**Background**

After surgery or injury, an elbow is first held still and then given back its movement a little at a time. Clinics want a range-of-motion brace for the left arm that limits the movement, and also reports the elbow's angle to a phone, so that exercises can be followed or played as a game. The patient's own muscles move the arm. The brace is worn all day, with the arm hanging beside the body or resting in a sling.

**Goals**

- At its widest setting, let the elbow move from 5° past straight to 110° of flexion.
- Limit extension and flexion separately. Each limit adjusts over at least 90° in steps of 15° or finer. The elbow can also be locked at a right angle.
- Set the limits by hand, without tools. A sleeve or a single knock must not release them, and they must hold without power.
- Send the angle by radio, within 2°, at 50 readings a second for 8 hours. Charge by USB-C.
- Let the fitter match the wearer's carrying angle.

**Constraints**

- 1,000 a year.
- Loads: 20 N m at either limit, 150 N along each length adjustment, and 25 N from an arm sling.
- Arm girths: 210 to 290 mm on the lower forearm, 240 to 320 mm on either side of the elbow, and 270 to 360 mm on the upper arm.
- Measured along the limb from the elbow's axis, each half reaches no more than 215 mm at its shortest, and extends by at least 35 mm in steps of 15 mm or finer.
- At the elbow, no more than 90 mm across and 45 mm out from the skin, padding included.
- No more than 650 g.
- Electronics protected to IP22.
- Padding comes off for washing.

## Design

**What 20 N m does to a small joint**

The patient supplies the motion, so there is no motor to size. The hard case is an arm driven against a limit. Inside a 90 mm joint, a stop can sit about 15 mm from the axis and a latch about 25 mm. At those radii 20 N m becomes 20/0.0155 = 1,290 N and 20/0.0252 = 790 N.

The cuffs see the same moment as a pair of forces. On the upper arm the two straps are 53.5 mm apart at the shortest setting, so each cuff takes 20/0.0535 = 375 N. On the forearm they are 87.5 mm apart, which gives 230 N.

**One upright, on the outer side**

Two uprights would share the load, but the inner one would lie between arm and trunk. One is strong enough edgewise. A 34 by 3 mm bar, bent edgewise by the full 20 N m at the inner cuff's two rivet holes, sees 20,000/471 = 42 MPa. Aluminium 6061-T6 yields at about 240 MPa.

Twist is worse. The arm's centre lies 52 mm inside the upper bar, so between the cuffs 375 N twists it with up to 19.5 N m. That is 19,500/102 = 190 MPa in shear, against a yield of about 140 MPa. Friction at the pads takes an unknown share, so the upper bar must be thicker; how much has to be worked out.

A 1 mm steel strip would weigh about the same, but it would have only a ninth of the stiffness against bending away from the arm. The aluminium bars are made flat, and the fitter bends the upper one to the carrying angle. Both bars are laser-cut, with the fitted holes finished in a jig.

**Limits that a finger can set**

A friction clamp at 25 mm radius, with a friction coefficient of 0.15, would need 20/(0.15 × 0.025) = 5,300 N. No finger knob gives that, so the limits are positive.

A 9 mm case-hardened pin in the forearm bar runs through curved slots in two stacked discs. One disc stops extension, from −10° to 100°. The other stops flexion, from 120° down to 0°. With both set to 90°, the pin is trapped and the elbow is locked.

Each disc has teeth at 10° steps. At the latch radius the pitch is 4.4 mm, which allows a 2.2 mm tooth. Nominal bending at the root is 6 × 790 × 1.6/(2.5 × 2.2²) = about 630 MPa. The notch raises this to an estimated 920 MPa, still to be tested. Hardened 420 stainless yields at about 1,350 MPa. A 5° step would halve the tooth's width and quadruple the nominal stress, so 10° it is.

One wide bolt across both discs would be simpler. But a disc left between steps would then hold the bolt out of the other disc as well. Each disc therefore has its own bolt and spring. An acetal shim lies under each disc, with a tongue in the bolts' channel, so turning one disc does not drag the other.

**A release that a sleeve must not work**

One slider draws both bolts back 3 mm, and their points clear the teeth after about 2.5 mm. A sprung catch in the slider's scoop has two lugs standing 1.9 mm deep in notches under the frame. The wearer must press the catch 2.2 mm and push the slider at the same time.

The bolts lap the teeth by 1.8 mm but float only 1.4 mm on the slider's peg. A bolt that has not locked therefore holds the slider at least 0.4 mm out. The notches have only 0.3 mm of play, so the catch should stay down and show the fault. That margin is small and has to be tested. At 0.4 − 0.3 = 0.1 mm, moulding scatter alone, or the frame's play round the rivet heads, could let the catch rise over an unlocked limit, so the bolts' float must be shortened. How far has to be worked out, since a shorter float also lets a stuck bolt draw the other one further out of its teeth.

**Reading the angle without crossing the joint**

Motion sensors on both links would need a second supply or a cable over the elbow. Instead, a magnet sits in the end of the pivot, and an angle chip faces it from the underside of a board fixed to the upper link. At 12 bits, one count is 0.09°.

The pivot must then follow the forearm exactly. A 7 mm rounded square keys it to the bar, but the key needs 0.1 mm of play. An M4 screw tightened to 2.4 N m removes that play, clamping the bar to the pivot's shoulder with 2.4/(0.2 × 0.004) = 3,000 N. The screw closes on the shoulder and not on the bearings, so the joint stays free. The 12 mm stainless pivot runs in a bronze bush on the outer side, and a brass collar runs in the back plate on the inner side.

A 150 mAh cell at 16 mA lasts 9.4 hours. The cell's three short leads are the only cables. The module's base and cap are printed in PETG, which suits 1,000 a year and needs no mould with slides for the ports. One silicone cover seals the socket and the power key.

**Length and girth**

Each outer cuff is a nylon housing that slides on its bar. A 4 mm lock pin drops into holes at 10 mm pitch. At 150 N the pin bears on the bar with 150/(4 × 1.7) = 22 MPa. A thumb button with slanted slots lifts the pin 2.8 mm, which takes it clear of the bar.

The cuffs are moulded in PA6, which flexes round the arm. Straps pass through both wings and fold back on hook tabs. They have loop on both faces, so the overlapping tail can grip the back of the other at any girth. Foam pads hang on hook patches and peel off.

**Building it and opening it**

The hinge is stacked face down on the dial: spacer; flexion disc, bolt, spring and shim; the extension set; both bars; thrust washer, back plate and collar. The parts that slide and turn are greased before the pivot screw goes in and three rivets close the neck. Slider, catch, frame and knobs follow from outside, then the inner cuffs. The slide housings go onto the bars next, and the electronics and soft parts last.

The cap snaps off at a pry notch, and the cell unplugs. The riveted hinge cannot be serviced. I accept that in return for a stack of plates only 13.9 mm thick.

**Check against the brief**

- Movement: met. The pin strikes about 0.4° beyond −10° and 120°. Near 120° the forearm's inner strap is expected to brush the upper arm's inner pad.
- Separate limits: met. They adjust over 110° and 120° in 10° steps, and lock at 90°.
- Setting by hand: met, with two knobs and a two-action mechanical latch. No release by a sleeve or one knock: not shown. A slanting blow into the scoop might press and push at once, so the catch spring's force has to be worked out and such blows tried. Holding without power: not met until the bolts' float is shortened.
- Angle within 2° at 50 readings a second: to be tested. Magnet centring and chip error remain.
- Eight hours: met on paper at 9.4 with a new cell. They take 8 × 16 = 128 mAh, so a cell worn below 85% falls short and must be replaced. USB-C charging: met.
- Carrying angle: the upper bar can be bent; to be tried by fitters.
- 20 N m: not yet met, and still to be tested. The outer cuffs are one weak spot, with an estimated 55 MPa at the inner edge of a strap slot's corner, about the yield of moist nylon. That leaves a mending elbow no margin at its limit, so the wings must be thicker round the slots; the thickness has to be worked out, and will make the cuffs stiffer round the arm. The other is the upper bar's twist. Neither the thicker wings and bar nor the change to the bolts' float is in the model below yet, and no patient may wear the brace until all three are made and it has passed its latch and 20 N m tests. The rating holds only with the straps closed. An unstrapped inner wing pushed at its tip would yield at an estimated 3 N m.
- 150 N on each slide: 22 MPa at the pin; to be tested.
- 25 N sling load: met for a pull straight out, where the post's screw head bears on the cuff with 25/17.5 = 1.4 MPa. A sideways pull is to be tested.
- Girths: the straps are estimated to close on 190 to 330, 215 to 365 and 240 to 405 mm; to be tried on arms.
- Reach at the shortest setting: met, at 195 mm on the forearm and 190 mm on the upper arm. Extension: met, at 50 and 40 mm in 10 mm steps. At full length only 31 mm of the upper bar stays in its housing, so it can tilt about 1°.
- Size at the elbow: met, at 79 mm across and 7 + 13.9 + 20 = 40.9 mm deep.
- Mass: met by estimate. My own budget of 480 g is overrun, since the links add up to 189 + 133 + 81 + 83 + 65 = 551 g.
- IP22: to be tested. The hinge itself is unsealed and relies on grease.
- Washable padding: met.
- 1,000 a year: met with laser cutting, turning, moulding and printing. No stamping dies are needed.

design.py (build123d, millimetres) builds the pieces and their assembly, and ends with product, the parts list, where each made piece names the folder of its shop programs. Its other words: bodies: what moves as one, the first standing still; joins: how the copies of a body hold; joints: a tree, each at 0 in the pose drawn; after: joints that move first; holds_by: the pair that keeps a setting, or hand, or load; stops: copies that meet at the end of a range; loops: pins that close a linkage; followers: pushed along until they touch; springs: their two ends; cables: drawn only; order: each copy with the way it comes from, and how far; show: about six seconds of the product at work; stands: false if it is held, hung or bolted down; mounted: what a wall, door or bench holds; set: formed after fitting; slack: loose by nature, but captive; along: threaded on before the wire is fixed; limbs: a latch, tab or flap that bends as part of its piece; yearly: how many are made in a year; spec: the ratings, loads, sizes and flows of such a product. Part 1 of 3:

FILE: design.py
"""Sensing range-of-motion elbow brace for the left arm.

A dial hinge with two stop discs, each held by its own sprung bolt, joins two flat aluminium bars. Each bar carries a
riveted inner cuff and a telescoping outer cuff. A printed module on the dial reads a magnet in the pivot and sends the
angle by radio.
On the hinge and on both bars, X runs outward from the elbow and Z points away from the arm.
"""
from math import acos, cos, degrees, radians, sin, sqrt, tan

from build123d import *


ELBOW_HEIGHT = 36.9
NECK_ANGLE = 44  # the hinge neck, above the horizontal
FLEXION = 72  # from a straight arm
MOST_EXTENSION, MOST_FLEXION = -10, 120
LAST_EXTENSION_STOP, FIRST_FLEXION_STOP = 100, 0
STOP_STEP = 10

DRAFT = 1
PLAY = 0.2  # between moulded or cut faces that slide
GLUE_GAP = 0.1  # across a bonded seat
PRINT_PLAY = 0.3  # across a printed hole

# Bars
BAR_W, BAR_T, BAR_CORNER = 34, 3, 3
BAR_END_D = 66
HEEL_D, HEEL_ANGLE, HEEL_SPARE, HEEL_CORNER = 72, 18, 0.8, 0.5  # two heels under the ring meet the upper bar just past the widest settings
NECK_X, KINK = 54, 15  # the upper bar turns forward at the neck screw
FOREARM_CUFF_X, WRIST_X = 74, 97.5
UPPER_CUFF_X, TOP_X = 43.5, 60  # from the neck screw
DETENT_D, DETENT_PITCH = 4.4, 10
WRIST_TRAVEL, TOP_TRAVEL = (0, 50), (0, 40)
END_SCREW_Y = 9
RIVET_D, RIVET_HOLE = 4, 4.1
CUFF_RIVET_PITCH, CUFF_RIVET_HEAD = 17, (10, 2.6)
NECK_RIVET_HEAD, RIVET_TAIL = (7.5, 1), (6.5, 0.9)

# Hinge stack, from the forearm bar's inner face
PLATE_T, WASHER_T, DISC_T, STACK_PLAY = 2, 0.5, 2.5, 0.2  # the play over each disc and bolt
BACK_Z = -WASHER_T - PLATE_T
EXTENSION_Z = BAR_T + WASHER_T  # a shim lies under each disc
FLEXION_Z = EXTENSION_Z + DISC_T + STACK_PLAY + WASHER_T
DIAL_Z = FLEXION_Z + DISC_T + STACK_PLAY
DIAL_TOP = DIAL_Z + PLATE_T
SPACER_Z = BAR_T - WASHER_T
SPACER_T = DIAL_Z - SPACER_Z
DIAL_D, TICK_LENGTH, TICK_W, TICK_DEPTH = 54, 1.6, 0.4, 0.2
DIAL_RELIEF = 0.8  # a chamfer under the dial's edge clears the bend of the flexion disc's tab
TONGUE_END = 6  # past the neck screw
NECK_RIVETS = [(42.5, 11), (42.5, -11), (56, -10.5)]
DOWELS, DOWEL_D, DOWEL_LENGTH = [(51, 11.5), (49, -12.5)], 3, 14  # ISO 2338
DOWEL_SEAT, DOWEL_HOLE = 2.98, 3.05  # pressed into the spacer, a slip fit in the plates and the bar
WASHER_D, SHIM_D, SHIM_BORE = 24, 50, 14.3
PIVOT_D, PIVOT_FIT, PIVOT_HEAD = 12, 0.05, (14.5, 3)  # 12 H7/d8 in the bush; the journal's end is the shoulder that the forearm bar is clamped to
KEY_AF, KEY_R, KEY_PLAY = 7, 1.5, 0.1  # a rounded square through the forearm bar
KEY_SPIGOT, KEY_SEAT = 1.2, (8.7, 1.5)  # its end centres the collar
PIVOT_THREAD, PIVOT_TAP_DEPTH, PIVOT_DRILL, PIVOT_DRILL_DEPTH, DRILL_POINT = 4, 8, 3.3, 9.5, 0.6  # M4
PIVOT_SCREW, PIVOT_SCREW_HEAD = 10, 8.96  # ISO 10642 M4, tightened to 2.4 N m
MAGNET_D, MAGNET_T, MAGNET_SEAT = 6, 2.5, 6.15
BUSH_D, BUSH_GRIP, BUSH_FLANGE = 14, 0.05, (17, 1)
END_PLAY = 0.2  # under the pivot's head and the bush, and over the collar's flange
BUSH_LENGTH = DIAL_TOP - BAR_T - END_PLAY
COLLAR_FIT, COLLAR_FLANGE, COLLAR_BORE, COLLAR_SINK = 0.08, (18, 1.7), 4.5, 9  # for ISO 10642 M4
COLLAR_LENGTH = END_PLAY - BACK_Z
PIVOT_NECK = DIAL_TOP + BUSH_FLANGE[1] + END_PLAY
PIVOT_TOP = PIVOT_NECK + PIVOT_HEAD[1]
LEAD_IN = 0.3

# Stops
DISC_D, DISC_BORE = 51, 14.2
TEETH_D, ROOT_D, TOOTH_W = 53, 47.2, 2.2  # parallel flanks between a full-round root and a pointed tip
POINT_ANGLE, POINT_R = 70, 0.3  # the slopes of every tip, from the radius: they lead the bolt into the nearest step
FLANK_GRIP = 1.8  # how far the bolt's flanks lap the disc's
FLANK_TOP = TEETH_D / 2 + POINT_R * (1 / sin(radians(POINT_ANGLE)) - 1) - TOOTH_W / 2 / tan(radians(POINT_ANGLE))
STOP_PIN_D, STOP_PIN_R, STOP_PIN_H = 9, 15.5, DIAL_Z - BAR_T - LEAD_IN
STOP_SHANK_D, STOP_SHANK_FIT, STOP_SINK = 6, 0.04, 8.4
SLOT_PLAY, STRIKE_PLAY = 0.3, 0.1  # beside the stop pin, and ahead of it so that both discs latch on one angle
SLOT_SPARE = 1  # degrees at the idle end of a disc's slot
EXTENSION_TAB, FLEXION_TAB = 165, 190
TAB_W, TAB_START, TAB_BEND_R, TAB_TOP = 5, 25.6, 3.8, 16.6
TAB_X = TAB_START + TAB_BEND_R + DISC_T / 2
KNOB_W, KNOB_Z, KNOB_H, KNOB_SPARE = 5.2, 13.9, 3.8, 2.5
POINTER_R, POINTER_W = 26.4, 3.4
SWING = MOST_FLEXION - MOST_EXTENSION
EXTENSION_TRAVEL, FLEXION_TRAVEL = LAST_EXTENSION_STOP - MOST_EXTENSION, MOST_FLEXION - FIRST_FLEXION_STOP
SLOT_MIDDLE = 180 + (EXTENSION_TRAVEL - FLEXION_TRAVEL) / 2  # between the last teeth of the two discs
STOP_PIN_ANGLE = SLOT_MIDDLE - 180 - KINK + (MOST_FLEXION + MOST_EXTENSION) / 2  # on the bar

# Hinge latch: with the catch in its scoop pressed, the slider draws both bolts clear of the teeth, and the discs turn free.
# Teeth, bolts, their channel, the slider's foot and the pivot get PTFE grease before the neck is riveted
LATCH_TRAVEL, BOLT_TRAVEL = 3, 3.2
BOLT_FLOAT = 1.4  # less than the flanks' lap: a bolt that isn't locked keeps slider and catch from closing, while the other bolt holds
BOLT_W, BOLT_END, BOLT_CORNER, BOLT_ROOT_R = 10, 40.5, 2.3, 1.1
BOLT_NOTCH_X = 38  # the spring's seat in the bolt
CHANNEL_W, CHANNEL_END, CHANNEL_R = BOLT_W + PLAY, BOLT_END + BOLT_TRAVEL, 2.1  # in the neck spacer
BOLT_SPRING_D, BOLT_WIRE, BOLT_SEAT, BOLT_SPRING_ROOM, SEAT_W = 2.3, 0.35, 50.3, 2.7, 5.6
SPACER_BORE, SPACER_STEP = TEETH_D + 1, EXTENSION_Z - SPACER_Z
PEG_D, PEG_X, PEG_SLOT, PEG_BORE, PEG_FLOOR = 4.4, 33, 4.8, 2.7, 1  # hollow, for the catch's spring
SLIDER_X0, SLIDER_SCOOP, SLIDER_X1, SLIDER_W, SLIDER_H, SLIDER_RIDGE = 27.3, 34, 41.5, 13.6, 3.9, 6.2
SLIDER_FLANGE, SLIDER_FLOOR, SLIDER_RIM = (36.5, 8.3, 1), 0.8, 2.7  # the flanges' end, half width and thickness; floor and rim of the catch's tray
SLIDER_Z = DIAL_TOP + 0.1
SLIDER_PLAY = 0.3  # beside the slider and its fins, and under its ridge
PEG_TIP = EXTENSION_Z + PLAY - SLIDER_Z
WINDOW_END, SLOTS_END, WINDOW_SLOTS = SLIDER_X1 + PLAY, 46.5, [(-5.2, -3.3), (-1.7, 1.7), (3.3, 5.2)]  # the slider's three fins run in these slots
CATCH_LENGTH, CATCH_W, CATCH_STEM = 7, 10.4, 3.5  # the floor of the slider's scoop is a key, which the cap and the ridge shield
CATCH_LUG, CATCH_LAP = (2.6, 1.5, 10), 1.9  # two lugs (long, thick, reach past the slider's flanges) stand so deep in notches under the frame
CATCH_PRESS = CATCH_LAP + SLIDER_PLAY
CATCH_FOOT = DIAL_TOP + CATCH_LAP - CATCH_LUG[1] - SLIDER_Z  # the lugs' underside
CATCH_WIRE, GATE_ROOM = 0.3, 0.8  # its spring's wire; the room beyond each lug's end, for the gate's scar
CATCH_Z = SLIDER_FLOOR + CATCH_PRESS  # the key's underside
CATCH_SEAT, PEG_SEAT = CATCH_Z - CATCH_STEM, PEG_TIP + PEG_FLOOR  # the spring's two ends

# Hinge frame
RING_D, RING_BORE, RING_Z, RING_TOP = 74, 64.6, 3.6, DIAL_TOP + 0.3
FRAME_WALL, FRAME_EDGE, FRAME_W = 1.7, 1.4, 38.2
FLANK_ANGLE, THROAT_ANGLE = 47, 42
LUG_R, LUG_T, LUG_SPARE = 28.5, 1.6, 1  # ribs in the ring end each tab's travel, so many degrees past its last step
NECK_TOP, RAMP_X0, RAMP_X1 = DIAL_TOP + 3.3, 19, 31
SKIRT_X = 34
CREST, TAIL_END, TAIL_TOP = 7, 21, 5.2  # past the neck screw
POCKET, POCKET_DEPTH = [(23, 25.3), (49, 15.8), (30, 15.8)], 2.1
RELIEF_Z = DIAL_TOP + 1.3  # over rivet heads and the slider's flanges
CUP_D, CUP_BORE, CUP_Z, CUP_H, CUP_FLOOR, CUP_SLEEVE = 12, 9, DIAL_TOP + 1.4, 2.4, 0.9, 7
CUP_NIP = 0.1  # the cup squeezes the frame by this much before its sleeve lands on the dial

# Slide housings, from their inner ends
HOUSING_W, HOUSING_FOOT, NOSE_R, NOSE_CORNER = 41, -8, 85, 3
WRIST_LENGTH, TOP_LENGTH = 97, 73
WALL = 2.2
DECK_Z, DECK_TOP = BAR_T + PLAY, 5
FLOOR_Z = -2.2
COVER_LENGTH, COVER_TOP, COVER_WALL, CROWN, SHOULDER = 48, 13.3, 1.9, 1.3, 2
HOOD_X, HOOD_TOP = 56, 7.3
BRIDGE_X, LIPS, LIP_Y = 8, [(12, 23), (31, 45)], 13
SPIGOT_H = 1.2
COVER_SCREWS, COVER_SCREW_HEAD = [(27, 14.8), (27, -14.8)], (3.8, 1.1)  # ISO 7050 ST2.2, from the bar's channel
COVER_SCREW_CONE, COVER_SINK = 4.4, 4.5  # the head's cone at its face, and its ISO 15065 countersink: the bar slides over the sunk heads
COVER_SCREW_Z = DECK_Z + (COVER_SINK - COVER_SCREW_CONE) / 2
COVER_BOSS_D, COVER_PILOT, COVER_PILOT_DEPTH = 4.6, 1.75, 5.6
NOSE_STEP, NOSE_TOP, NOSE_SLOPE, NOSE_W = 3, 7.5, 25, 30
RECESS_X0, RECESS_X1, RECESS_W, RECESS_R = 10, 44, 21, 2
LEDGE_Z, LEDGE_TOP = 8.6, 10.1
BUTTON_TRAVEL, BUTTON_W, BUTTON_WALL = 5.5, 20.3, 1.8
BUTTON_X0, BUTTON_X1 = RECESS_X0 + 0.1, RECESS_X1 - BUTTON_TRAVEL + 0.03
BUTTON_Z, BUTTON_TOP, BUTTON_ROOF = DECK_TOP + 0.1, 12.9, 1
RIDGE_TOP, RIDGE_FOOT, RIDGE_SIDE = 16.2, 9, 13.6
BUTTON_FLANGES, FLANGE_W, FLANGE_T = [(12, 17), (26.6, 30.5)], 1.7, 1.1
RIM_Z = BUTTON_Z + FLANGE_T + PLAY
BUTTON_SEAT, COVER_SEAT = 30.8, COVER_LENGTH - COVER_WALL  # the spring's two ends
SPRING_D, SPRING_ROOM, BUTTON_WIRE = 3, 3.4, 0.35
LOCK_X, LOCK_D, LOCK_Z, LOCK_LENGTH, LOCK_LIFT = 24, 4, 1, 7.9, 2.8
CROSS_D, CROSS_LENGTH, CROSS_Z, CROSS_PLAY = 2, 20, 7.1, 0.03  # ISO 2338, shut in by the cover's walls
BUTTON_FREE = 4  # of the button's travel lifts the pin onto the bar's face, where it rides from hole to hole
GUIDE_D, GUIDE_TOP = 9.2, 10.5
BADGE_D, BADGE_X, BADGE_H, BADGE_SINK = 19.5, 77.5, 1.6, 0.6
POST_X, POST_ANGLE = 63, 40
POST_FOOT, POST_NECK, POST_BALL, POST_H, POST_EYE = (8.5, 1.4), 5, 7, 6.2, 3
POST_THREAD, POST_SCREW = 4.2, 6  # M3
SLING_D, SLING_WIRE, SLING_DROOP = 20, 2.2, 12

# Cuffs, pads and straps: each lies round an arm circle, the outside of its pad
WRIST_R, INNER_R, TOP_R = 39, 43.5, 48
OUTER_SINK, INNER_SINK = 2.4, 0.2  # from the bar's inner face down to the pad
OUTER_WING_T, INNER_WING_T, INNER_PLATE_T = 2.5, 2.5, 2
WRIST_WING, TOP_WING = (31, 96.5, 33, 93, 64), (6.5, 72.5, 7.5, 68, 37)  # root from, to; tip from, to; strap
INNER_W, WING_CORNER, WING_ROOT = 26, 4, 1.2
EAR_W, EAR_TAPER = 37, 1  # the wings flare to an ear at each end of the strap's slot
EAR_RIB, EAR_RIB_Y = 1.3, 38  # each ear is so much thicker toward the pad, from this far out
TIP_RISE, TIP_BAR, STRAP_SLOT = 1, 11, 4.5  # every wing ends so far above the arm's centre, in a bar beyond the strap's slot
SLOT_R, LAND_R = 2, 4  # the slots' corners; on the outer cuffs the strap's land runs out ahead of them
INNER_CENTRE = -INNER_SINK - INNER_R
FLARE_Z = INNER_CENTRE + TIP_RISE + TIP_BAR + STRAP_SLOT / 2
WIDE_STRAP, NARROW_STRAP, STRAP_T, STRAP_FLAT = 40, 25, 1.5, 1.6
STRAP_STOCK = "two-sided nylon loop strapping"  # pile on both faces: a hook tab grips a tail's back as well as the run round the arm
HOOK_T, HOOK_SPAN = 3, 80
TAIL_ANGLE, TAIL_SPARE, TAIL_LAP = 240, 2, 5  # one tail runs this far round; the other stands off to lap over it
PATCH_T, PATCH_ANGLES, PATCH_MARGIN = 2, (47, 63), 2.5
PAD_T, PAD_WRAP = 5, 300
WRIST_PAD, TOP_PAD, INNER_PAD = 69, 67, 30
WRIST_PAD_X, TOP_PAD_X = 55.5, 40
FOREARM_PAD_SHIFT, UPPER_PAD_SHIFT = 3, -3.3
PIPING_D, PIPING_SEAM = 6, 1.8
HINGE_PAD_D, HINGE_PAD_SHIFT, HINGE_PATCH = 70, (3.5, 5.5), (46, 20)

# Sensor module, from the dial's face
CAP_D, CAP_H, CAP_WALL, CAP_ROOF, CAP_EDGE = 50, 20, 1.6, 2.8, 2
NOTCH_R, NOTCH_ANGLE = 20.8, 100
BASE_T, BASE_RIM, BASE_RIM_T, BASE_RIM_ANGLE = 2.2, 5.6, 1.2, 40
BARB, BARB_Z, BARB_ANGLE, BARB_LEAD, BARB_LOBES = 0.7, 2.4, 20, 15, (90, 270)
PRY_ANGLE, PRY_W, PRY_H, PRY_KEY_T = 292, 6, 2.4, 1.2  # a notch in the cap's rim, half filled by a key on the base
BASE_PCD, STANDOFF = 36, (4.2, 4)  # M2.5 self-clinching standoffs, flush under the dial
BASE_WASHER_T = 0.5  # ISO 7089 M2.5
BOARD_Z, BOARD_T, BOARD_GAP, BOARD_HOLE = 7, 1, 0.5, 2.4
BOARD_TOP = BOARD_Z + BOARD_T
BOARD_POSTS, BOARD_POST_D, BOARD_PILOT, BOARD_PILOT_DEPTH = [(9.5, 12.5), (9.5, -12.5), (-19.6, 0)], 5, 1.8, 6.2
CELL, CELL_X, TAPE_T = (12, 22 + 3, 7), -10.2, 1  # 701222, and its protection board at the leads' end
PLUG_AT, PLUG_PITCH = (9.5, -5.5), 1  # JST SH
PORT_Z = BOARD_TOP + 1.6  # the middle of the socket and of the switch's plunger; both lie in the lobe that faces the floor
USB_X, USB_MOUTH, USB_WINDOW = -4.6, 21.2, (13.2, 7.2, 1.8)  # for a USB-C plug 12.4 x 6.5
KEY_X, KEY_TIP, KEY_HOLE = 7.4, 20.4, 7  # on the plunger of an Alps SKRT side-push switch, 3.3 high, 1.6 N
FLAP_T, FLAP_LAP, FLAP_SQUEEZE, FLAP_TAB = 0.8, 1, 0.15, (2.5, 4)  # the port cover
KEY_LIP, KEY_WALL, KEY_STEM, KEY_CROWN, KEY_GAP = 0.6, 0.9, 2.4, (3.6, 1.3), 0.2  # the stem tapers from the crown's width to its tip
FLAP_ROOT = KEY_X - KEY_HOLE / 2 - FLAP_LAP
PIPE_D, PIPE_LENGTH, PIPE_HEAD, PIPE_SINK = 5, 9, 6, 0.2  # its countersunk head lies under the roof's face

WRIST_BAR_END = WRIST_X + WRIST_TRAVEL[0] + WRIST_LENGTH - WALL
TOP_BAR_END = TOP_X + TOP_TRAVEL[0] + TOP_LENGTH - WALL
END_SCREW_X = BRIDGE_X + 2.3  # its head meets the housing's bridge
LOW = (Align.CENTER, Align.CENTER, Align.MIN)
KINKED = Pos(NECK_X, 0, 0) * Rot(0, 0, KINK)


# ---------------------------------------------------------------- shapes that several pieces use

def polar(r, angle):
    return r * cos(radians(angle)), r * sin(radians(angle))


def past_neck(along, across=0.0):
    """A point on the upper bar's line, measured from the neck screw."""
    point = Vector(along, across).rotate(Axis.Z, KINK)
    return NECK_X + point.X, point.Y


def drafted(sketch, z0, z1, draft=DRAFT):
    """The sketch at z0, narrowing on its way to z1."""
    face = sketch.face()
    with BuildPart() as prism:
        extrude(face if face.normal_at().Z > 0 else -face, abs(z1 - z0), taper=draft)
    solid = prism.part if (prism.part.center().Z > 0) == (z1 > z0) else prism.part.mirror(Plane.XY)
    return solid.moved(Pos(0, 0, z0))


def rectangle(x0, x1, y0, y1, r=0.0):
    with BuildSketch() as sketch:
        with Locations(((x0 + x1) / 2, (y0 + y1) / 2)):
            Rectangle(x1 - x0, abs(y1 - y0))
        if r:
            fillet(sketch.vertices(), r)
    return sketch.sketch


def block(x0, x1, y0, y1, z0, z1, r=0.0, draft=DRAFT):
    return drafted(rectangle(x0, x1, y0, y1, r), z0, z1, draft)


def disc(d, at=(0, 0)):
    with BuildSketch() as sketch:
        with Locations(at):
            Circle(d / 2)
    return sketch.sketch


def outline(points):
    with BuildSketch() as sketch:
        with BuildLine():
            Polyline(*points, close=True)
        make_face()
    return sketch.sketch


def band(r0, r1, a0, a1):
    """Part of a ring, between two radii and two angles."""
    with BuildSketch() as sketch:
        with BuildLine():
            inner = CenterArc((0, 0), r0, a0, a1 - a0)
            outer = CenterArc((0, 0), r1, a0, a1 - a0)
            Line(inner @ 0, outer @ 0)
            Line(inner @ 1, outer @ 1)
        make_face()
    return sketch.sketch


def across(sketch, reach=70):
    """A side view (X, Z), run through in Y."""
    with BuildPart() as prism:
        extrude(Plane.XZ * sketch, reach, both=True)
    return prism.part


def turned(points):
    """A half section (radius, z), turned about Z."""
    with BuildPart() as part:
        revolve(Plane.XZ * outline(points), Axis.Z)
    return part.part


# ---------------------------------------------------------------- bars and hinge plates

def detents(x, travel):
    return [(x + LOCK_X + step, 0) for step in range(travel[0], travel[1] + 1, DETENT_PITCH)]


def cuff_rivets(x):
    return [(x, side * CUFF_RIVET_PITCH / 2) for side in (-1, 1)]


def end_screw(x, travel):
    return x + travel[1] + END_SCREW_X, END_SCREW_Y


def key_section(play=0.0):
    with BuildSketch() as sketch:
        RectangleRounded(KEY_AF + play, KEY_AF + play, KEY_R)
    return sketch.sketch


def heel(flexion, way):
    """A lug on the bar's round end, whose face lies on the upper bar's edge at that flexion. way: 1 for the flexion end."""
    edge = way * degrees(acos(sqrt(1 - (BAR_W / BAR_END_D) ** 2)))
    with BuildSketch() as sketch:
        add(band(BAR_END_D / 2 - 2, HEEL_D / 2, *sorted([0, edge + way * HEEL_ANGLE])))
        add(rectangle(0, HEEL_D, -BAR_W / 2, BAR_W / 2), mode=Mode.SUBTRACT)
    return sketch.sketch.rotate(Axis.Z, flexion - KINK - 180)


def forearm_outline():
    with BuildSketch() as sketch:
        Circle(BAR_END_D / 2)
        add([heel(MOST_FLEXION + HEEL_SPARE, 1), heel(MOST_EXTENSION - HEEL_SPARE, -1)])
        add(rectangle(0, WRIST_BAR_END, -BAR_W / 2, BAR_W / 2))
        on_edge = [v for v in sketch.vertices() if abs(abs(v.Y) - BAR_W / 2) < 0.01 and v.X > 0]
        on_heel = [v for v in sketch.vertices() if v not in on_edge and abs(v.Y) > 1]
        fillet(on_edge, BAR_CORNER)
        fillet(on_heel, HEEL_CORNER)
        with Locations(*detents(WRIST_X, WRIST_TRAVEL)):
            Circle(DETENT_D / 2, mode=Mode.SUBTRACT)
        with Locations(*cuff_rivets(FOREARM_CUFF_X)):
            Circle(RIVET_HOLE / 2, mode=Mode.SUBTRACT)
    return sketch.sketch


def make_forearm_bar():
    with BuildPart() as bar:
        extrude(forearm_outline(), BAR_T)
        extrude(key_section(KEY_PLAY), BAR_T, mode=Mode.SUBTRACT)
        with Locations(end_screw(WRIST_X, WRIST_TRAVEL)):
            Hole(2.5 / 2)  # M2.5
        with Locations(Pos(*polar(STOP_PIN_R, STOP_PIN_ANGLE), 0) * Rot(180, 0, 0)):
            CounterSinkHole(STOP_SHANK_D / 2, STOP_SINK / 2, counter_sink_angle=90)
    return bar.part


def tongue(end=TONGUE_END, width=BAR_W):
    """The strip from the pivot to the upper bar that all plates of the neck share."""
    mitre = width / 2 * tan(radians(KINK / 2))
    return outline([(0, -width / 2), (NECK_X + mitre, -width / 2), past_neck(end, -width / 2),
                    past_neck(end, width / 2), (NECK_X - mitre, width / 2), (0, width / 2)])


def neck_outline(clear_d, end=TONGUE_END):
    """The tongue, hollowed to clear a round piece on the pivot."""
    with BuildSketch() as sketch:
        add(tongue(end))
        Circle(clear_d / 2, mode=Mode.SUBTRACT)
        fillet(sketch.vertices().group_by(Axis.X)[0], HEEL_CORNER)
    return sketch.sketch


def plate_outline():
    with BuildSketch() as sketch:
        add(tongue())
        Circle(DIAL_D / 2)
        fillet(sketch.vertices().filter_by_position(Axis.X, 1, DIAL_D / 2), 2)
        fillet(sketch.vertices().sort_by(Axis.X)[-1:], 1)
        with Locations(*NECK_RIVETS):
            Circle(RIVET_HOLE / 2, mode=Mode.SUBTRACT)
    return sketch.sketch


def upper_outline():
    with BuildSketch() as sketch:
        add(neck_outline(BAR_END_D + 1, TOP_BAR_END))
        fillet(sketch.vertices().sort_by(Axis.X)[-2:], BAR_CORNER)
        with Locations(*[past_neck(*at) for at in detents(TOP_X, TOP_TRAVEL)]):
            Circle(DETENT_D / 2, mode=Mode.SUBTRACT)
        with Locations(*NECK_RIVETS, *[past_neck(*at) for at in cuff_rivets(UPPER_CUFF_X)]):
            Circle(RIVET_HOLE / 2, mode=Mode.SUBTRACT)
    return sketch.sketch


def make_upper_bar():  # flat: the fitter bends it to the wearer's carrying angle
    with BuildPart() as bar:
        extrude(upper_outline(), BAR_T, dir=(0, 0, 1))
        with Locations(*DOWELS):
            Hole(DOWEL_HOLE / 2)
        with Locations(past_neck(*end_screw(TOP_X, TOP_TRAVEL))):
            Hole(2.5 / 2)  # M2.5
    return bar.part


def make_back_plate():
    with BuildPart() as plate:
        extrude(plate_outline(), PLATE_T, dir=(0, 0, 1))
        Hole(BUSH_D / 2)
        with Locations(*DOWELS):
            Hole(DOWEL_HOLE / 2)
    return plate.part


def tick_angles():
    """The extension scale, then the flexion scale, where each knob's pointer stands."""
    return [EXTENSION_TAB - a for a in range(0, EXTENSION_TRAVEL + 1, STOP_STEP)] + [FLEXION_TAB + a for a in range(0, FLEXION_TRAVEL + 1, STOP_STEP)]


def peg_slot(behind, ahead):
    """Lets the slider's peg go so far toward the pivot, and so far away from it."""
    with BuildSketch() as sketch:
        with Locations((PEG_X + (ahead - behind) / 2, 0)):
            SlotOverall(PEG_D + behind + ahead, PEG_SLOT)
    return sketch.sketch


def lug_slot(side):
    """A lug of the pressed catch runs in it, under the frame."""
    half, reach = CATCH_LUG[0] / 2 + 2 * PLAY, CATCH_LUG[2] + GATE_ROOM
    return rectangle(PEG_X - half, PEG_X + half + LATCH_TRAVEL, side * (CATCH_W / 2 - SLIDER_PLAY), side * reach, 0.8)


def dial_outline():
    with BuildSketch() as sketch:
        add(plate_outline())
        add([peg_slot(0, LATCH_TRAVEL + PLAY), lug_slot(-1), lug_slot(1)], mode=Mode.SUBTRACT)
        with Locations((NECK_X, 0)):
            Circle(4.5 / 2, mode=Mode.SUBTRACT)
    return sketch.sketch


def make_dial():  # its ticks are cut through the black anodising, and show bright
    with BuildPart() as dial:
        extrude(dial_outline(), PLATE_T, dir=(0, 0, 1))
        chamfer(dial.faces().sort_by(Axis.Z)[0].outer_wire().edges(), DIAL_RELIEF)
        Hole(BUSH_D / 2)
        with PolarLocations(BASE_PCD / 2, 3):
            Hole(STANDOFF[0] / 2)
        with Locations(*DOWELS):
            Hole(DOWEL_HOLE / 2)
        for angle in tick_angles():
            with BuildSketch(Plane(Rot(0, 0, angle) * Plane.YZ.offset(DIAL_D / 2 - TICK_LENGTH).location)):
                add(outline([(-TICK_W / 2, PLATE_T), (0, PLATE_T - TICK_DEPTH), (TICK_W / 2, PLATE_T)]))
        extrude(amount=TICK_LENGTH + 1, mode=Mode.SUBTRACT)
    return dial.part


def channel_outline():
    """The bolts' channel, and behind it the springs' slot, which ends on a flat seat."""
    with BuildSketch() as sketch:
        add(rectangle(0, CHANNEL_END, -CHANNEL_W / 2, CHANNEL_W / 2, CHANNEL_R))
        add(rectangle(BOLT_END, BOLT_SEAT - 1, -BOLT_SPRING_ROOM / 2, BOLT_SPRING_ROOM / 2))
        with Locations((BOLT_SEAT - BOLT_SPRING_ROOM / 2, 0)):
            SlotOverall(SEAT_W, BOLT_SPRING_ROOM, rotation=90)
    return sketch.sketch


def make_neck_spacer():
    with BuildPart() as spacer:
        extrude(neck_outline(SPACER_BORE), SPACER_T, dir=(0, 0, 1))
        Cylinder(BAR_END_D / 2 + 0.5, SPACER_STEP, align=LOW, mode=Mode.SUBTRACT)
        extrude(channel_outline(), SPACER_T, dir=(0, 0, 1), mode=Mode.SUBTRACT)
        with Locations(*DOWELS):
            Hole(DOWEL_SEAT / 2)
        with Locations(*NECK_RIVETS):
            Hole(RIVET_HOLE / 2)
        with Locations((NECK_X, 0)):
            Hole(4 / 2)  # M4
    return spacer.part


# ---------------------------------------------------------------- pivot

def make_pivot():
    r, head, end = (PIVOT_D - PIVOT_FIT) / 2, PIVOT_HEAD[0] / 2, -KEY_SPIGOT
    thread, drill = PIVOT_THREAD / 2, PIVOT_DRILL / 2
    with BuildPart() as pivot:
        add(turned([(0, BAR_T), (r, BAR_T), (r, PIVOT_NECK), (head, PIVOT_NECK),
                    (head, PIVOT_TOP - LEAD_IN), (head - LEAD_IN, PIVOT_TOP), (0, PIVOT_TOP)]))
        extrude(Plane.XY.offset(end) * key_section(), BAR_T - end)
        chamfer(pivot.edges().group_by(Axis.Z)[0], LEAD_IN)
        add(turned([(0, end), (thread, end), (thread, end + PIVOT_TAP_DEPTH), (drill, end + PIVOT_TAP_DEPTH),
                    (drill, end + PIVOT_DRILL_DEPTH), (0, end + PIVOT_DRILL_DEPTH + DRILL_POINT)]), mode=Mode.SUBTRACT)
        with Locations((0, 0, PIVOT_TOP)):
            Hole(MAGNET_SEAT / 2, MAGNET_T)
    return pivot.part


def make_bush():
    r, bore, (flange, t) = (BUSH_D + BUSH_GRIP) / 2, PIVOT_D / 2, BUSH_FLANGE
    with BuildPart() as bush:
        add(turned([(bore, -BUSH_LENGTH), (r - LEAD_IN, -BUSH_LENGTH), (r, LEAD_IN - BUSH_LENGTH), (r, 0),
                    (flange / 2, 0), (flange / 2, t), (bore + 0.5, t), (bore, t - 0.5)]))
    return bush.part


def make_pivot_collar():  # clamps the forearm bar on the pivot and runs in the back plate
    r, (flange, t) = (BUSH_D - COLLAR_FIT) / 2, COLLAR_FLANGE
    with BuildPart() as collar:
        add(turned([(0, 0), (r - LEAD_IN, 0), (r, LEAD_IN), (r, COLLAR_LENGTH), (flange / 2, COLLAR_LENGTH),
                    (flange / 2, COLLAR_LENGTH + t - LEAD_IN), (flange / 2 - LEAD_IN, COLLAR_LENGTH + t), (0, COLLAR_LENGTH + t)]))
        with Locations((0, 0, COLLAR_LENGTH + t)):
            CounterSinkHole(COLLAR_BORE / 2, COLLAR_SINK / 2, counter_sink_angle=90)
        Hole(KEY_SEAT[0] / 2, KEY_SEAT[1])
    return collar.part


def make_thrust_washer():
    with BuildPart() as washer:
        Cylinder(WASHER_D / 2, WASHER_T, align=LOW)
        Hole(SHIM_BORE / 2)
    return washer.part


# ---------------------------------------------------------------- stops and latch

def make_stop_pin():  # its tail is spun into the bar's countersink
    r, shank = STOP_PIN_D / 2, (STOP_SHANK_D - STOP_SHANK_FIT) / 2
    with BuildPart() as pin:
        add(turned([(0, -BAR_T), (STOP_SINK / 2, -BAR_T), (shank, STOP_SINK / 2 - shank - BAR_T), (shank, 0), (r, 0),
                    (r, STOP_PIN_H - LEAD_IN), (r - LEAD_IN, STOP_PIN_H), (0, STOP_PIN_H)]))
    return pin.part


def teeth(first, last):
    """A toothed rim, with a tooth at every step from one angle to the other."""
    half, slope = radians(STOP_STEP / 2), tan(radians(POINT_ANGLE))
    apex = TOOTH_W / 2 / sin(half)  # where the flanks of a notch would meet
    root_r = (ROOT_D / 2 - apex) * sin(half) / (1 - sin(half))
    with BuildSketch() as tooth:
        add(outline([(ROOT_D / 2 - 1, -TOOTH_W / 2), (FLANK_TOP, -TOOTH_W / 2), (FLANK_TOP + TOOTH_W / 2 / slope, 0), (FLANK_TOP, TOOTH_W / 2), (ROOT_D / 2 - 1, TOOTH_W / 2)]))
        fillet(tooth.vertices().sort_by(Axis.X)[-1], POINT_R)
    with BuildSketch() as notch:
        add(outline([(apex, 0), (TEETH_D, -(TEETH_D - apex) * tan(half)), (TEETH_D, (TEETH_D - apex) * tan(half))]))
        fillet(notch.vertices().sort_by(Axis.X)[0], root_r)
    with BuildSketch() as rim:
        Circle(DISC_D / 2)
        for angle in range(first, last + 1, STOP_STEP):
            add(tooth.sketch, rotation=angle)
        for angle in range(first, last, STOP_STEP):
            add(notch.sketch, rotation=angle + STOP_STEP / 2, mode=Mode.SUBTRACT)
    return rim.sketch


def pin_slot(play, *ends):
    """The stop pin's way between two angles."""
    with BuildSketch() as sketch:
        SlotArc(CenterArc((0, 0), STOP_PIN_R, min(ends), max(ends) - min(ends), mode=Mode.PRIVATE), STOP_PIN_D + 2 * play)
    return sketch.sketch


def stop_disc_outline(way, tab_end=TAB_START):
    """way: 1 for the extension disc, -1 for the flexion disc."""
    tab, travel = (EXTENSION_TAB, EXTENSION_TRAVEL) if way > 0 else (FLEXION_TAB, FLEXION_TRAVEL)
    strike = SLOT_MIDDLE + way * (SWING / 2 - degrees((SLOT_PLAY - STRIKE_PLAY) / STOP_PIN_R))
    with BuildSketch() as sketch:
        add(teeth(*sorted([-way * STOP_STEP, way * (travel + STOP_STEP)])))
        add(rectangle(STOP_PIN_R, tab_end, -TAB_W / 2, TAB_W / 2), rotation=tab)
        add(pin_slot(SLOT_PLAY, strike, SLOT_MIDDLE - way * (SWING / 2 + SLOT_SPARE)), mode=Mode.SUBTRACT)
    return sketch.sketch


def stop_disc(way, tab, z):
    with BuildPart() as part:
        extrude(stop_disc_outline(way), DISC_T, dir=(0, 0, 1))
        with Locations((0, 0, DISC_T)):
            CounterSinkHole(DISC_BORE / 2, DISC_BORE / 2 + LEAD_IN, counter_sink_angle=90)
        with BuildSketch(Plane(Rot(0, 0, tab) * Plane.XZ.location)):
            with Locations((TAB_START, DISC_T + TAB_BEND_R)):
                add(band(TAB_BEND_R, TAB_BEND_R + DISC_T, -90, 0))
            add(rectangle(TAB_X - DISC_T / 2, TAB_X + DISC_T / 2, DISC_T + TAB_BEND_R, TAB_TOP - z))
        extrude(amount=TAB_W / 2, both=True)
    return part.part


def make_extension_disc():
    return stop_disc(1, EXTENSION_TAB, EXTENSION_Z)


def make_flexion_disc():
    return stop_disc(-1, FLEXION_TAB, FLEXION_Z)


def make_disc_shim():  # its tongue lies in the bolts' channel: it can't turn, and parts the bolts and their springs too
    with BuildSketch() as plan:
        Circle(SHIM_D / 2)
        add(rectangle(0, CHANNEL_END - PLAY, -BOLT_W / 2, BOLT_W / 2, BOLT_CORNER))
        add(rectangle(BOLT_END, BOLT_SEAT - PLAY, -BOLT_SPRING_D / 2, BOLT_SPRING_D / 2, 0.5))
        add(pin_slot(2 * SLOT_PLAY, SLOT_MIDDLE - SWING / 2 - SLOT_SPARE, SLOT_MIDDLE + SWING / 2 + SLOT_SPARE), mode=Mode.SUBTRACT)
        add(peg_slot(2 * PLAY, LATCH_TRAVEL + 2 * PLAY), mode=Mode.SUBTRACT)
    with BuildPart() as shim:
        extrude(plan.sketch, WASHER_T, dir=(0, 0, 1))
        Hole(SHIM_BORE / 2)
    return shim.part


def make_stop_knob():  # its pointer reaches over the dial's ticks
    half = (FLEXION_TAB - EXTENSION_TAB) / 2 - KNOB_SPARE
    with BuildSketch() as plan:
        add(band(TAB_X - KNOB_W / 2, TAB_X + KNOB_W / 2, -half, half))
        fillet(plan.vertices(), 1.6)
    with BuildSketch() as pointer:
        add(outline([(POINTER_R - 0.4, 0), (TAB_X - KNOB_W / 2 + 0.5, -POINTER_W / 2), (TAB_X - KNOB_W / 2 + 0.5, POINTER_W / 2)]))
        fillet(pointer.vertices().sort_by(Axis.X)[0], 0.4)
    with BuildPart() as knob:
        add(drafted(plan.sketch, 0, KNOB_H, 3))
        fillet(knob.edges().group_by(Axis.Z)[-1], 0.8)
        add(drafted(pointer.sketch, 0, KNOB_H - 1, 3))
        with Locations((TAB_X, 0)):
            Box(DISC_T + GLUE_GAP, TAB_W + GLUE_GAP, TAB_TOP - KNOB_Z, align=LOW, mode=Mode.SUBTRACT)
    return knob.part


def bolt_outline():
    """Two pointed teeth that straddle one tooth of a disc; the parallel gap between them takes the load."""
    step, slope = radians(STOP_STEP), tan(radians(POINT_ANGLE))
    gap, start, point_y = (TOOTH_W + PLAY) / 2, FLANK_TOP - FLANK_GRIP, TEETH_D / 2 * sin(step / 2)
    point_x, shoulder = start - (point_y - gap) / slope, SPACER_BORE / 2
    flank = lambda x: x * tan(step) - (gap + PLAY / 4) / cos(step)  # beside the disc's next tooth
    corner = point_x + (flank(point_x) - point_y) / (slope - tan(step))
    side = [(shoulder - gap, gap), (start, gap), (point_x, point_y), (corner, flank(corner)), (shoulder, flank(shoulder)), (shoulder, BOLT_W / 2), (BOLT_END, BOLT_W / 2)]
    with BuildSketch() as sketch:
        add(outline([*side, *[(x, -y) for x, y in reversed(side)]]))
        with Locations((shoulder - gap, 0)):
            Circle(gap, mode=Mode.SUBTRACT)
        fillet(sketch.vertices().group_by(Axis.X)[0], POINT_R)
        fillet(sketch.vertices().group_by(Axis.X)[-1], BOLT_CORNER)
        fillet([v for v in sketch.vertices() if abs(abs(v.Y) - flank(shoulder)) < 0.01], BOLT_ROOT_R)
    return sketch.sketch


def make_latch_bolt():
    with BuildPart() as bolt:
        extrude(bolt_outline(), DISC_T, dir=(0, 0, 1))
        extrude(peg_slot(BOLT_FLOAT, 0), DISC_T, dir=(0, 0, 1), mode=Mode.SUBTRACT)
        extrude(rectangle(BOLT_NOTCH_X, CHANNEL_END, -BOLT_SPRING_ROOM / 2, BOLT_SPRING_ROOM / 2, 0.5), DISC_T, dir=(0, 0, 1), mode=Mode.SUBTRACT)
    return bolt.part


def thumb_form():
    """A scoop and the ridge behind it: the top that slider and catch share."""
    with BuildSketch() as side:
        with BuildLine():
            Polyline((SLIDER_X0 - 1, SLIDER_H), (SLIDER_X0 - 1, 0), (SLIDER_X1 + 1, 0), (SLIDER_X1 + 1, SLIDER_RIDGE - 2.2),
                     (SLIDER_X1 - 1.2, SLIDER_RIDGE), (SLIDER_X1 - 3.6, SLIDER_RIDGE))
            Line((SLIDER_X0 - 1, SLIDER_H), (SLIDER_SCOOP, SLIDER_H))
            TangentArc((SLIDER_SCOOP, SLIDER_H), (SLIDER_X1 - 3.6, SLIDER_RIDGE), tangent=(1, 0))
        make_face()
    return across(side.sketch)


def slider_relief():
    """Under the ridge, which passes over the frame on three fins."""
    with BuildPart() as relief:
        add(block(WINDOW_END - LATCH_TRAVEL - 0.1, SLOTS_END, -SLIDER_W, SLIDER_W, 0, NECK_TOP + SLIDER_PLAY - SLIDER_Z))
        for y0, y1 in WINDOW_SLOTS:
            add(block(PEG_X, SLOTS_END + 1, y0 + SLIDER_PLAY, y1 - SLIDER_PLAY, SLIDER_H, -1, draft=DRAFT / 2), mode=Mode.SUBTRACT)
    return relief.part


def catch_bed():
    """The tray that the catch lies in: its floor stops the pressed key, and its rim has a gap that guides each leg."""
    x0, x1, half, gap = PEG_X - CATCH_LENGTH / 2 - PLAY, PEG_X + CATCH_LENGTH / 2 + PLAY, CATCH_W / 2 + PLAY, (CATCH_LUG[0] + PLAY) / 2
    with BuildPart() as bed:
        add(block(SLIDER_X0 - 1, x1, -SLIDER_W, SLIDER_W, SLIDER_RIM, SLIDER_RIDGE, draft=-DRAFT))
        add(block(x0, x1, -half, half, SLIDER_FLOOR, SLIDER_RIDGE, draft=-DRAFT))
        for side in (-1, 1):
            add(block(PEG_X - gap, PEG_X + gap, side * (CATCH_W / 2 - 2 * PLAY), side * SLIDER_W, 0, SLIDER_H, draft=-DRAFT))
    return bed.part


def peg_bore():
    """Holds the catch's spring and guides its stem."""
    r = PEG_BORE / 2
    return turned([(0, PEG_SEAT), (r - 0.1, PEG_SEAT), (r, SLIDER_FLOOR - LEAD_IN), (r + LEAD_IN, SLIDER_FLOOR), (0, SLIDER_FLOOR)]).moved(Pos(PEG_X, 0))


def make_latch_slider():
    (end, half, t), r, lead = SLIDER_FLANGE, PEG_D / 2, 2 * LEAD_IN
    with BuildPart() as slider:
        add(block(SLIDER_X0, SLIDER_X1, -SLIDER_W / 2, SLIDER_W / 2, 0, SLIDER_RIDGE + 1, 0.8))
        add(thumb_form(), mode=Mode.INTERSECT)
        add(block(SLIDER_X0, end, -half, half, 0, t, 0.8))
        add([slider_relief(), catch_bed()], mode=Mode.SUBTRACT)
        with Locations((PEG_X, 0)):
            add(turned([(0, PEG_TIP), (r - lead, PEG_TIP), (r, PEG_TIP + lead), (r, 0), (0, 0)]))
        add(peg_bore(), mode=Mode.SUBTRACT)
    return slider.part


def under_catch():
    """The room between the catch's two legs."""
    return block(PEG_X - CATCH_LENGTH, PEG_X + CATCH_LENGTH, -CATCH_W / 2 - 0.1, CATCH_W / 2 + 0.1, 0, CATCH_Z)


def make_latch_catch():  # its lugs keep the slider home until a fingertip presses it; it rises only when both bolts are in
    (length, t, reach), stem = CATCH_LUG, (PEG_BORE - PLAY) / 2
    x0, x1 = PEG_X - length / 2, PEG_X + length / 2
    with BuildPart() as catch:
        add(block(x0, x1, -SLIDER_W / 2, SLIDER_W / 2, CATCH_FOOT, SLIDER_RIDGE))
        add(block(x0, x1, -reach, reach, CATCH_FOOT, CATCH_FOOT + t))
        add(under_catch(), mode=Mode.SUBTRACT)
        add(block(PEG_X - CATCH_LENGTH / 2, PEG_X + CATCH_LENGTH / 2, -CATCH_W / 2, CATCH_W / 2, CATCH_Z, SLIDER_RIDGE, 0.5))
        add(thumb_form(), mode=Mode.INTERSECT)
        with Locations((PEG_X, 0)):
            add(turned([(0, CATCH_SEAT), (stem - 0.1, CATCH_SEAT), (stem, CATCH_Z), (0, CATCH_Z)]))
    return catch.part


def spring(d, wire, length):
    with BuildPart() as coil:
        Cylinder(d / 2, length, align=LOW)
        Hole(d / 2 - wire)
    return coil.part


def make_bolt_spring():
    return spring(BOLT_SPRING_D, BOLT_WIRE, BOLT_SEAT - BOLT_NOTCH_X)


def make_catch_spring():
    return spring(BOLT_SPRING_D, CATCH_WIRE, CATCH_SEAT - PEG_SEAT)


# ---------------------------------------------------------------- hinge frame

def frame_plan(inset=0.0):
    half, ring = FRAME_W / 2, polar(RING_D / 2, FLANK_ANGLE)
    mitre = half * tan(radians(KINK / 2))
    with BuildSketch() as sketch:
        add(outline([(0, 0), (ring[0], -ring[1]), (NECK_X + mitre, -half), past_neck(TAIL_END, -half),
                     past_neck(TAIL_END, half), (NECK_X - mitre, half), ring]))
        Circle(RING_D / 2)
        fillet([v for v in sketch.vertices() if v.X > NECK_X + CREST], 2.5)
        fillet([v for v in sketch.vertices() if abs(v.X - ring[0]) < 0.01 or abs(abs(v.X - NECK_X) - mitre) < 0.01], 15)
        if inset:
            offset(amount=-inset)
    return sketch.sketch


def frame_roof(drop=0.0):
    """All that lies under the frame's top: level over the ring, a ramp to the neck, and a tail that falls to the bar."""
    with BuildSketch() as rise:
        add(outline([(-RING_D, -10), (2 * RING_D, -10), (2 * RING_D, NECK_TOP - drop), (RAMP_X1, NECK_TOP - drop), (RAMP_X0, RING_TOP - drop), (-RING_D, RING_TOP - drop)]))
        fillet(rise.vertices().filter_by_position(Axis.X, 0, NECK_X), 15)
    with BuildSketch() as fall:
        add(outline([(-2 * RING_D, -10), (2 * TAIL_END - CREST, -10), (2 * TAIL_END - CREST, 2 * TAIL_TOP - NECK_TOP - drop),
                     (CREST - 1, NECK_TOP - drop + (NECK_TOP - TAIL_TOP) / (TAIL_END - CREST)), (CREST - 1, 2 * NECK_TOP), (-2 * RING_D, 2 * NECK_TOP)]))
    with BuildPart() as roof:
        add(across(rise.sketch))
        add(KINKED * across(fall.sketch), mode=Mode.INTERSECT)
        fillet([e for e in roof.edges() if abs(e.center().Z - NECK_TOP + drop) < 0.01 and e.center().X > RAMP_X1 + 10 and abs(e.tangent_at().Y) > 0.5], 5)
    return roof.part


def frame_opening():
    """The well that the dial and the two tabs lie in, with a rib at both ends of each tab's travel."""
    with BuildSketch() as sketch:
        Circle(RING_BORE / 2 + 0.2)
        add(band(DIAL_D / 2 + 0.7, RING_D, -THROAT_ANGLE, THROAT_ANGLE), mode=Mode.SUBTRACT)
    with BuildPart() as well:
        add(drafted(sketch.sketch, NECK_TOP + 1, RING_Z))
        for tab, way in ((EXTENSION_TAB, 1), (EXTENSION_TAB - EXTENSION_TRAVEL, -1), (FLEXION_TAB, -1), (FLEXION_TAB + FLEXION_TRAVEL, 1)):
            with Locations(Rot(0, 0, tab + way * LUG_SPARE)):
                add(block(LUG_R, RING_D / 2, way * TAB_W / 2, way * (TAB_W / 2 + LUG_T), RING_Z - 1, NECK_TOP + 2, draft=DRAFT / 2), mode=Mode.SUBTRACT)
    return well.part

def frame_hollow():
    """All that lies under the frame: the forearm bar's sweep, the ring's groove and the room for the neck's plates."""
    with BuildSketch() as neck:
        add(frame_plan(FRAME_WALL))
        Circle(RING_BORE / 2 + FRAME_WALL, mode=Mode.SUBTRACT)
    with BuildPart() as groove:
        add(drafted(frame_plan(FRAME_WALL), BACK_Z, RING_TOP - 2, DRAFT / 2))
        add(drafted(disc(RING_BORE + 2 * FRAME_WALL), RING_TOP, BACK_Z - 1, DRAFT / 2), mode=Mode.SUBTRACT)
        add(drafted(tongue(TAIL_END - FRAME_WALL - 0.6, BAR_W + 2.5 * PLAY), BACK_Z, DIAL_TOP, DRAFT / 2))
        add(frame_roof(2.4), mode=Mode.INTERSECT)
    with BuildPart() as hollow:
        add(across(outline([(-RING_D, -10), (2 * RING_D, -10), (2 * RING_D, BACK_Z), (SKIRT_X + 3, BACK_Z), (SKIRT_X, RING_Z), (-RING_D, RING_Z)])))
        add(groove.part)
        add(drafted(tongue(TONGUE_END + 2 * PLAY, BAR_W + 2.5 * PLAY), BACK_Z, DIAL_TOP, DRAFT / 2))
        add(KINKED * block(0, TAIL_END + 3, -BAR_W / 2 - 1.1 * PLAY, BAR_W / 2 + 1.1 * PLAY, BACK_Z, SPACER_Z + PLAY, draft=DRAFT / 2))
        half, notch, reach = SLIDER_FLANGE[1] + SLIDER_PLAY, CATCH_LUG[0] / 2 + SLIDER_PLAY, CATCH_LUG[2] + GATE_ROOM
        add(block(DIAL_D / 2 - 3, SLIDER_X1, -half, half, DIAL_Z, RELIEF_Z))
        add(block(PEG_X - notch, PEG_X + notch, -reach, reach, DIAL_Z, DIAL_TOP + CATCH_LAP))  # the notches for the catch's lugs
        r = NECK_RIVET_HEAD[0] / 2 + 0.3
        for x, y in NECK_RIVETS:
            add(drafted(disc(2 * r, (x, y)), DIAL_Z, RELIEF_Z))
            if x < WINDOW_END:  # beside the latch, the relief opens into its window
                add(block(x - r + 0.3, x + r - 0.3, 0.4 * y, y, DIAL_Z, RELIEF_Z))
    return hollow.part


def latch_window():
    with BuildPart() as window:
        half = SLIDER_W / 2 + SLIDER_PLAY
        add(block(DIAL_D / 2 - 3, WINDOW_END, -half, half, NECK_TOP + 1, DIAL_TOP))
        for sides in WINDOW_SLOTS:  # the two ribs between them stop the slider
            add(block(WINDOW_END - 1, SLOTS_END, *sides, NECK_TOP + 1, DIAL_TOP, 0.5))
    return window.part


def make_hinge_frame():
    with BuildPart() as frame:
        add(drafted(frame_plan(), BACK_Z, NECK_TOP + 1, DRAFT / 2))
        add(frame_roof(), mode=Mode.INTERSECT)
        top = [f for f in frame.faces() if f.normal_at().Z > 0.5]
        edges = [e for f in top for e in f.edges()]
        fillet([e for e in edges if sum(e.is_same(other) for other in edges) == 1], FRAME_EDGE)
        add(frame_hollow(), mode=Mode.SUBTRACT)
        add(frame_opening(), mode=Mode.SUBTRACT)
        add(latch_window(), mode=Mode.SUBTRACT)
        with BuildSketch() as pocket:
            add(outline(POCKET))
            fillet(pocket.vertices(), 0.6)
        flank = drafted(pocket.sketch, NECK_TOP, RING_Z) - frame_roof(POCKET_DEPTH)
        add([flank, flank.mirror(Plane.XZ)], mode=Mode.SUBTRACT)
        with Locations((NECK_X, 0, NECK_TOP)):
            CounterBoreHole((CUP_SLEEVE + PLAY) / 2, (CUP_D + PLAY) / 2, NECK_TOP - CUP_Z, NECK_TOP)
    return frame.part


def make_neck_cup():  # its sleeve keeps the screw from crushing the frame
    foot, r, spigot = DIAL_TOP + CUP_NIP - CUP_Z, CUP_D / 2, CUP_SLEEVE / 2
    with BuildPart() as cup:
        add(turned([(0, foot), (spigot - LEAD_IN, foot), (spigot, foot + LEAD_IN), (spigot, 0), (r, 0),
                    (r, CUP_H - 0.4), (r - 0.4, CUP_H), (0, CUP_H)]))
        with Locations((0, 0, CUP_H)):
            CounterBoreHole(4.5 / 2, CUP_BORE / 2, CUP_H - CUP_FLOOR)
    return cup.part


# ---------------------------------------------------------------- slide housings

def housing_plan(length, shift=0.0):
    with BuildSketch() as sketch:
        add(rectangle(-1, length, -HOUSING_W / 2, HOUSING_W / 2))
        add(disc(2 * NOSE_R, (NOSE_R + shift, 0)), mode=Mode.INTERSECT)
        fillet(sketch.vertices().group_by(Axis.X)[0], NOSE_CORNER)
    return sketch.sketch


def crown_section(top):
    """Across a housing: a shallow crown between two bevelled shoulders."""
    y, side = HOUSING_W / 2 - SHOULDER - PLAY, top - CROWN
    with BuildSketch() as sketch:
        with BuildLine():
            Polyline((y, side), (y + 4, side - 4), (y + 4, 2 * HOUSING_FOOT), (-y - 4, 2 * HOUSING_FOOT), (-y - 4, side - 4), (-y, side))
            ThreePointArc((-y, side), (0, top), (y, side))
        make_face()
    return sketch.sketch


def crowned(stations):
    """All that lies under crowns of these heights: (x, top)."""
    with BuildPart() as part:
        for (x0, top0), (x1, top1) in zip(stations, stations[1:]):
            run = Vector(x1 - x0, 0, top1 - top0)
            extrude(Plane.YZ.offset(x0) * crown_section(top0), run.length, dir=run)
    return part.part


def arm(r, z, x0=-70, x1=130):
    """A cylinder along the bar."""
    with BuildPart() as part:
        with BuildSketch(Plane.YZ.offset(x0)):
            with Locations((0, z)):
                Circle(r)
        extrude(amount=x1 - x0)
    return part.part


def strap_slots(x, width, outside_r, centre):
    """Through both wings near their tips: 2 longer than the webbing is wide, with the outer edge bevelled."""
    z = centre + TIP_RISE + TIP_BAR + STRAP_SLOT
    y, half = sqrt(outside_r ** 2 - (z - centre) ** 2) - 0.7, width / 2 + 1
    with BuildPart() as slots:
        add(across(rectangle(x - half, x + half, z - STRAP_SLOT, z, SLOT_R), 90))
        for side in (-1, 1):
            bevel = outline([(side * (y - 1), z - 1), (side * 90, z - 1), (side * 90, z + 1.5), (side * (y + 1.5), z + 1.5)])
            extrude(Plane.YZ.offset(x) * bevel, width / 2 - 0.5, both=True)
    return slots.part


def strap_land(x, width, r, centre, run_out=0.0):
    """Blunts the inner edge of the bar that a strap turns round."""
    z = TIP_RISE + TIP_BAR
    y = sqrt((r + PATCH_T) ** 2 - (z - 2) ** 2)
    return block(x - width / 2, x + width / 2, -y, y, centre + z - 2.5, centre + z + 1, run_out)


def wings(side_view, r, t, centre, gap):
    with BuildPart() as part:
        add(arm(r + PATCH_T + t, centre))
        add(arm(r + PATCH_T, centre), mode=Mode.SUBTRACT)
        add(across(side_view), mode=Mode.INTERSECT)
        Box(400, gap, 400, mode=Mode.SUBTRACT)
    return part.part


def wing_roots(part, outside_r, centre):
    """The two edges where the wings' backs meet the side walls."""
    on_back = lambda p: abs(Vector(p.Y, p.Z - centre).length - outside_r) < 0.01
    return [e for e in part.edges().filter_by(Axis.X) if on_back(e.center()) and e.center().Z > HOUSING_FOOT]


def housing_underside(r):
    with BuildPart() as part:
        add(arm(r + PATCH_T, -OUTER_SINK - r))
        split(bisect_by=Plane.XY.offset(FLOOR_Z), keep=Keep.BOTTOM)
    return part.part


def lip_blocks(outer, z):
    """The bridge under the bar's way in and the four lips under its edges, from above the deck down to z."""
    top = NOSE_TOP
    return [block(-5, BRIDGE_X, -outer, outer, top, z)] + [block(x0, x1, side * LIP_Y, side * outer, top, z) for x0, x1 in LIPS for side in (-1, 1)]


def housing_channel(length):
    """The bar's channel and the hollow of the hood, open toward the arm."""
    half = BAR_W / 2 + 2 * PLAY
    with BuildPart() as hood:
        add(block(COVER_LENGTH + WALL, length - WALL, -half, half, HOUSING_FOOT, COVER_TOP))
        add(crowned([(COVER_LENGTH, COVER_TOP - 3.2), (HOOD_X, HOOD_TOP - 2.8), (length, HOOD_TOP - 2.8)]), mode=Mode.INTERSECT)
    with BuildPart() as channel:
        add(block(0, HOOD_X, -half, half, HOUSING_FOOT, DECK_Z))
        add(hood.part)
        add(lip_blocks(HOUSING_W, HOUSING_FOOT - 1), mode=Mode.SUBTRACT)
        with Locations(*COVER_SCREWS):  # countersunk through the deck
            r, sink = 2.4 / 2, COVER_SINK / 2
            add(turned([(0, DECK_Z), (sink, DECK_Z), (r, DECK_Z + sink - r), (r, DECK_TOP), (0, DECK_TOP)]))
    return channel.part


def slide_cuff(length, r, wing):
    centre = -OUTER_SINK - r
    root0, root1, tip0, tip1, strap = wing
    with BuildSketch() as side:
        add(outline([(root0, 0), (tip0, centre + TIP_RISE), (tip1, centre + TIP_RISE), (root1, 0)]))
        fillet(side.vertices().group_by(Axis.Y)[0], WING_CORNER)
    with BuildPart() as top:
        add(crowned([(COVER_LENGTH - 1, COVER_TOP + (COVER_TOP - HOOD_TOP) / (HOOD_X - COVER_LENGTH)), (HOOD_X, HOOD_TOP), (length + 1, HOOD_TOP)]))
        add(block(-10, COVER_LENGTH + 0.2, -HOUSING_W, HOUSING_W, COVER_TOP + 3, DECK_TOP), mode=Mode.SUBTRACT)
        add(block(-10, COVER_LENGTH + 1, -HOUSING_W, HOUSING_W, HOUSING_FOOT, DECK_TOP, draft=0))
    with BuildPart() as cuff:
        add(drafted(housing_plan(length + 0.1), HOUSING_FOOT, COVER_TOP + 1))
        add(top.part, mode=Mode.INTERSECT)
        add(wings(side.sketch, r, OUTER_WING_T, centre, HOUSING_W - 2 * WALL))
        fillet(wing_roots(cuff, r + PATCH_T + OUTER_WING_T, centre), WING_ROOT)
        add(housing_underside(r), mode=Mode.SUBTRACT)
        add([strap_slots(strap, WIDE_STRAP, r + PATCH_T + OUTER_WING_T, centre), strap_land(strap, WIDE_STRAP, r, centre, LAND_R)], mode=Mode.SUBTRACT)
        add(housing_channel(length + PLAY), mode=Mode.SUBTRACT)
        for way in (-1, 1):  # spigots inside the cover's skirt
            add(block(BRIDGE_X, COVER_LENGTH - 2.5, way * (BAR_W / 2 + 0.4), way * (HOUSING_W / 2 - COVER_WALL - 0.3), DECK_TOP, DECK_TOP + SPIGOT_H))
        add(lip_blocks(BAR_W / 2 + 0.35, -PLAY), mode=Mode.SUBTRACT)
        # the lock pin's guide, slotted for the cross pin
        add(drafted(disc(GUIDE_D, (LOCK_X, 0)), DECK_TOP, GUIDE_TOP))
        add(block(LOCK_X - CROSS_D / 2 - PLAY, LOCK_X + CROSS_D / 2 + PLAY, -GUIDE_D, GUIDE_D, GUIDE_TOP, CROSS_Z - CROSS_D / 2), mode=Mode.SUBTRACT)
        with Locations((LOCK_X, 0, GUIDE_TOP)):
            CounterSinkHole((LOCK_D + PLAY) / 2, LOCK_D / 2 + 3 * LEAD_IN, GUIDE_TOP, 90)
    return cuff.part


POST = Pos(POST_X, 0, -OUTER_SINK - WRIST_R) * Rot(POST_ANGLE, 0, 0) * Pos(0, 0, WRIST_R + PATCH_T + OUTER_WING_T)


def make_wrist_cuff(drilled=True):
    with BuildPart() as cuff:
        add(slide_cuff(WRIST_LENGTH, WRIST_R, WRIST_WING))
        with Locations((BADGE_X, 0, HOOD_TOP)):
            Hole((BADGE_D + 2 * PLAY) / 2, BADGE_SINK)
        if drilled:
            with Locations(POST):
                Hole(3.2 / 2, 2 * OUTER_WING_T)
    return cuff.part


def make_upper_cuff():
    return slide_cuff(TOP_LENGTH, TOP_R, TOP_WING)


def nose_cone(shift, z0, z1):
    with BuildPart() as cone:
        with Locations((NOSE_R + NOSE_STEP + shift, 0, z0)):
            lean = tan(radians(NOSE_SLOPE))
            Cone(NOSE_R + (NOSE_TOP - z0) * lean, NOSE_R + (NOSE_TOP - z1) * lean, z1 - z0, align=LOW)
    return cone.part
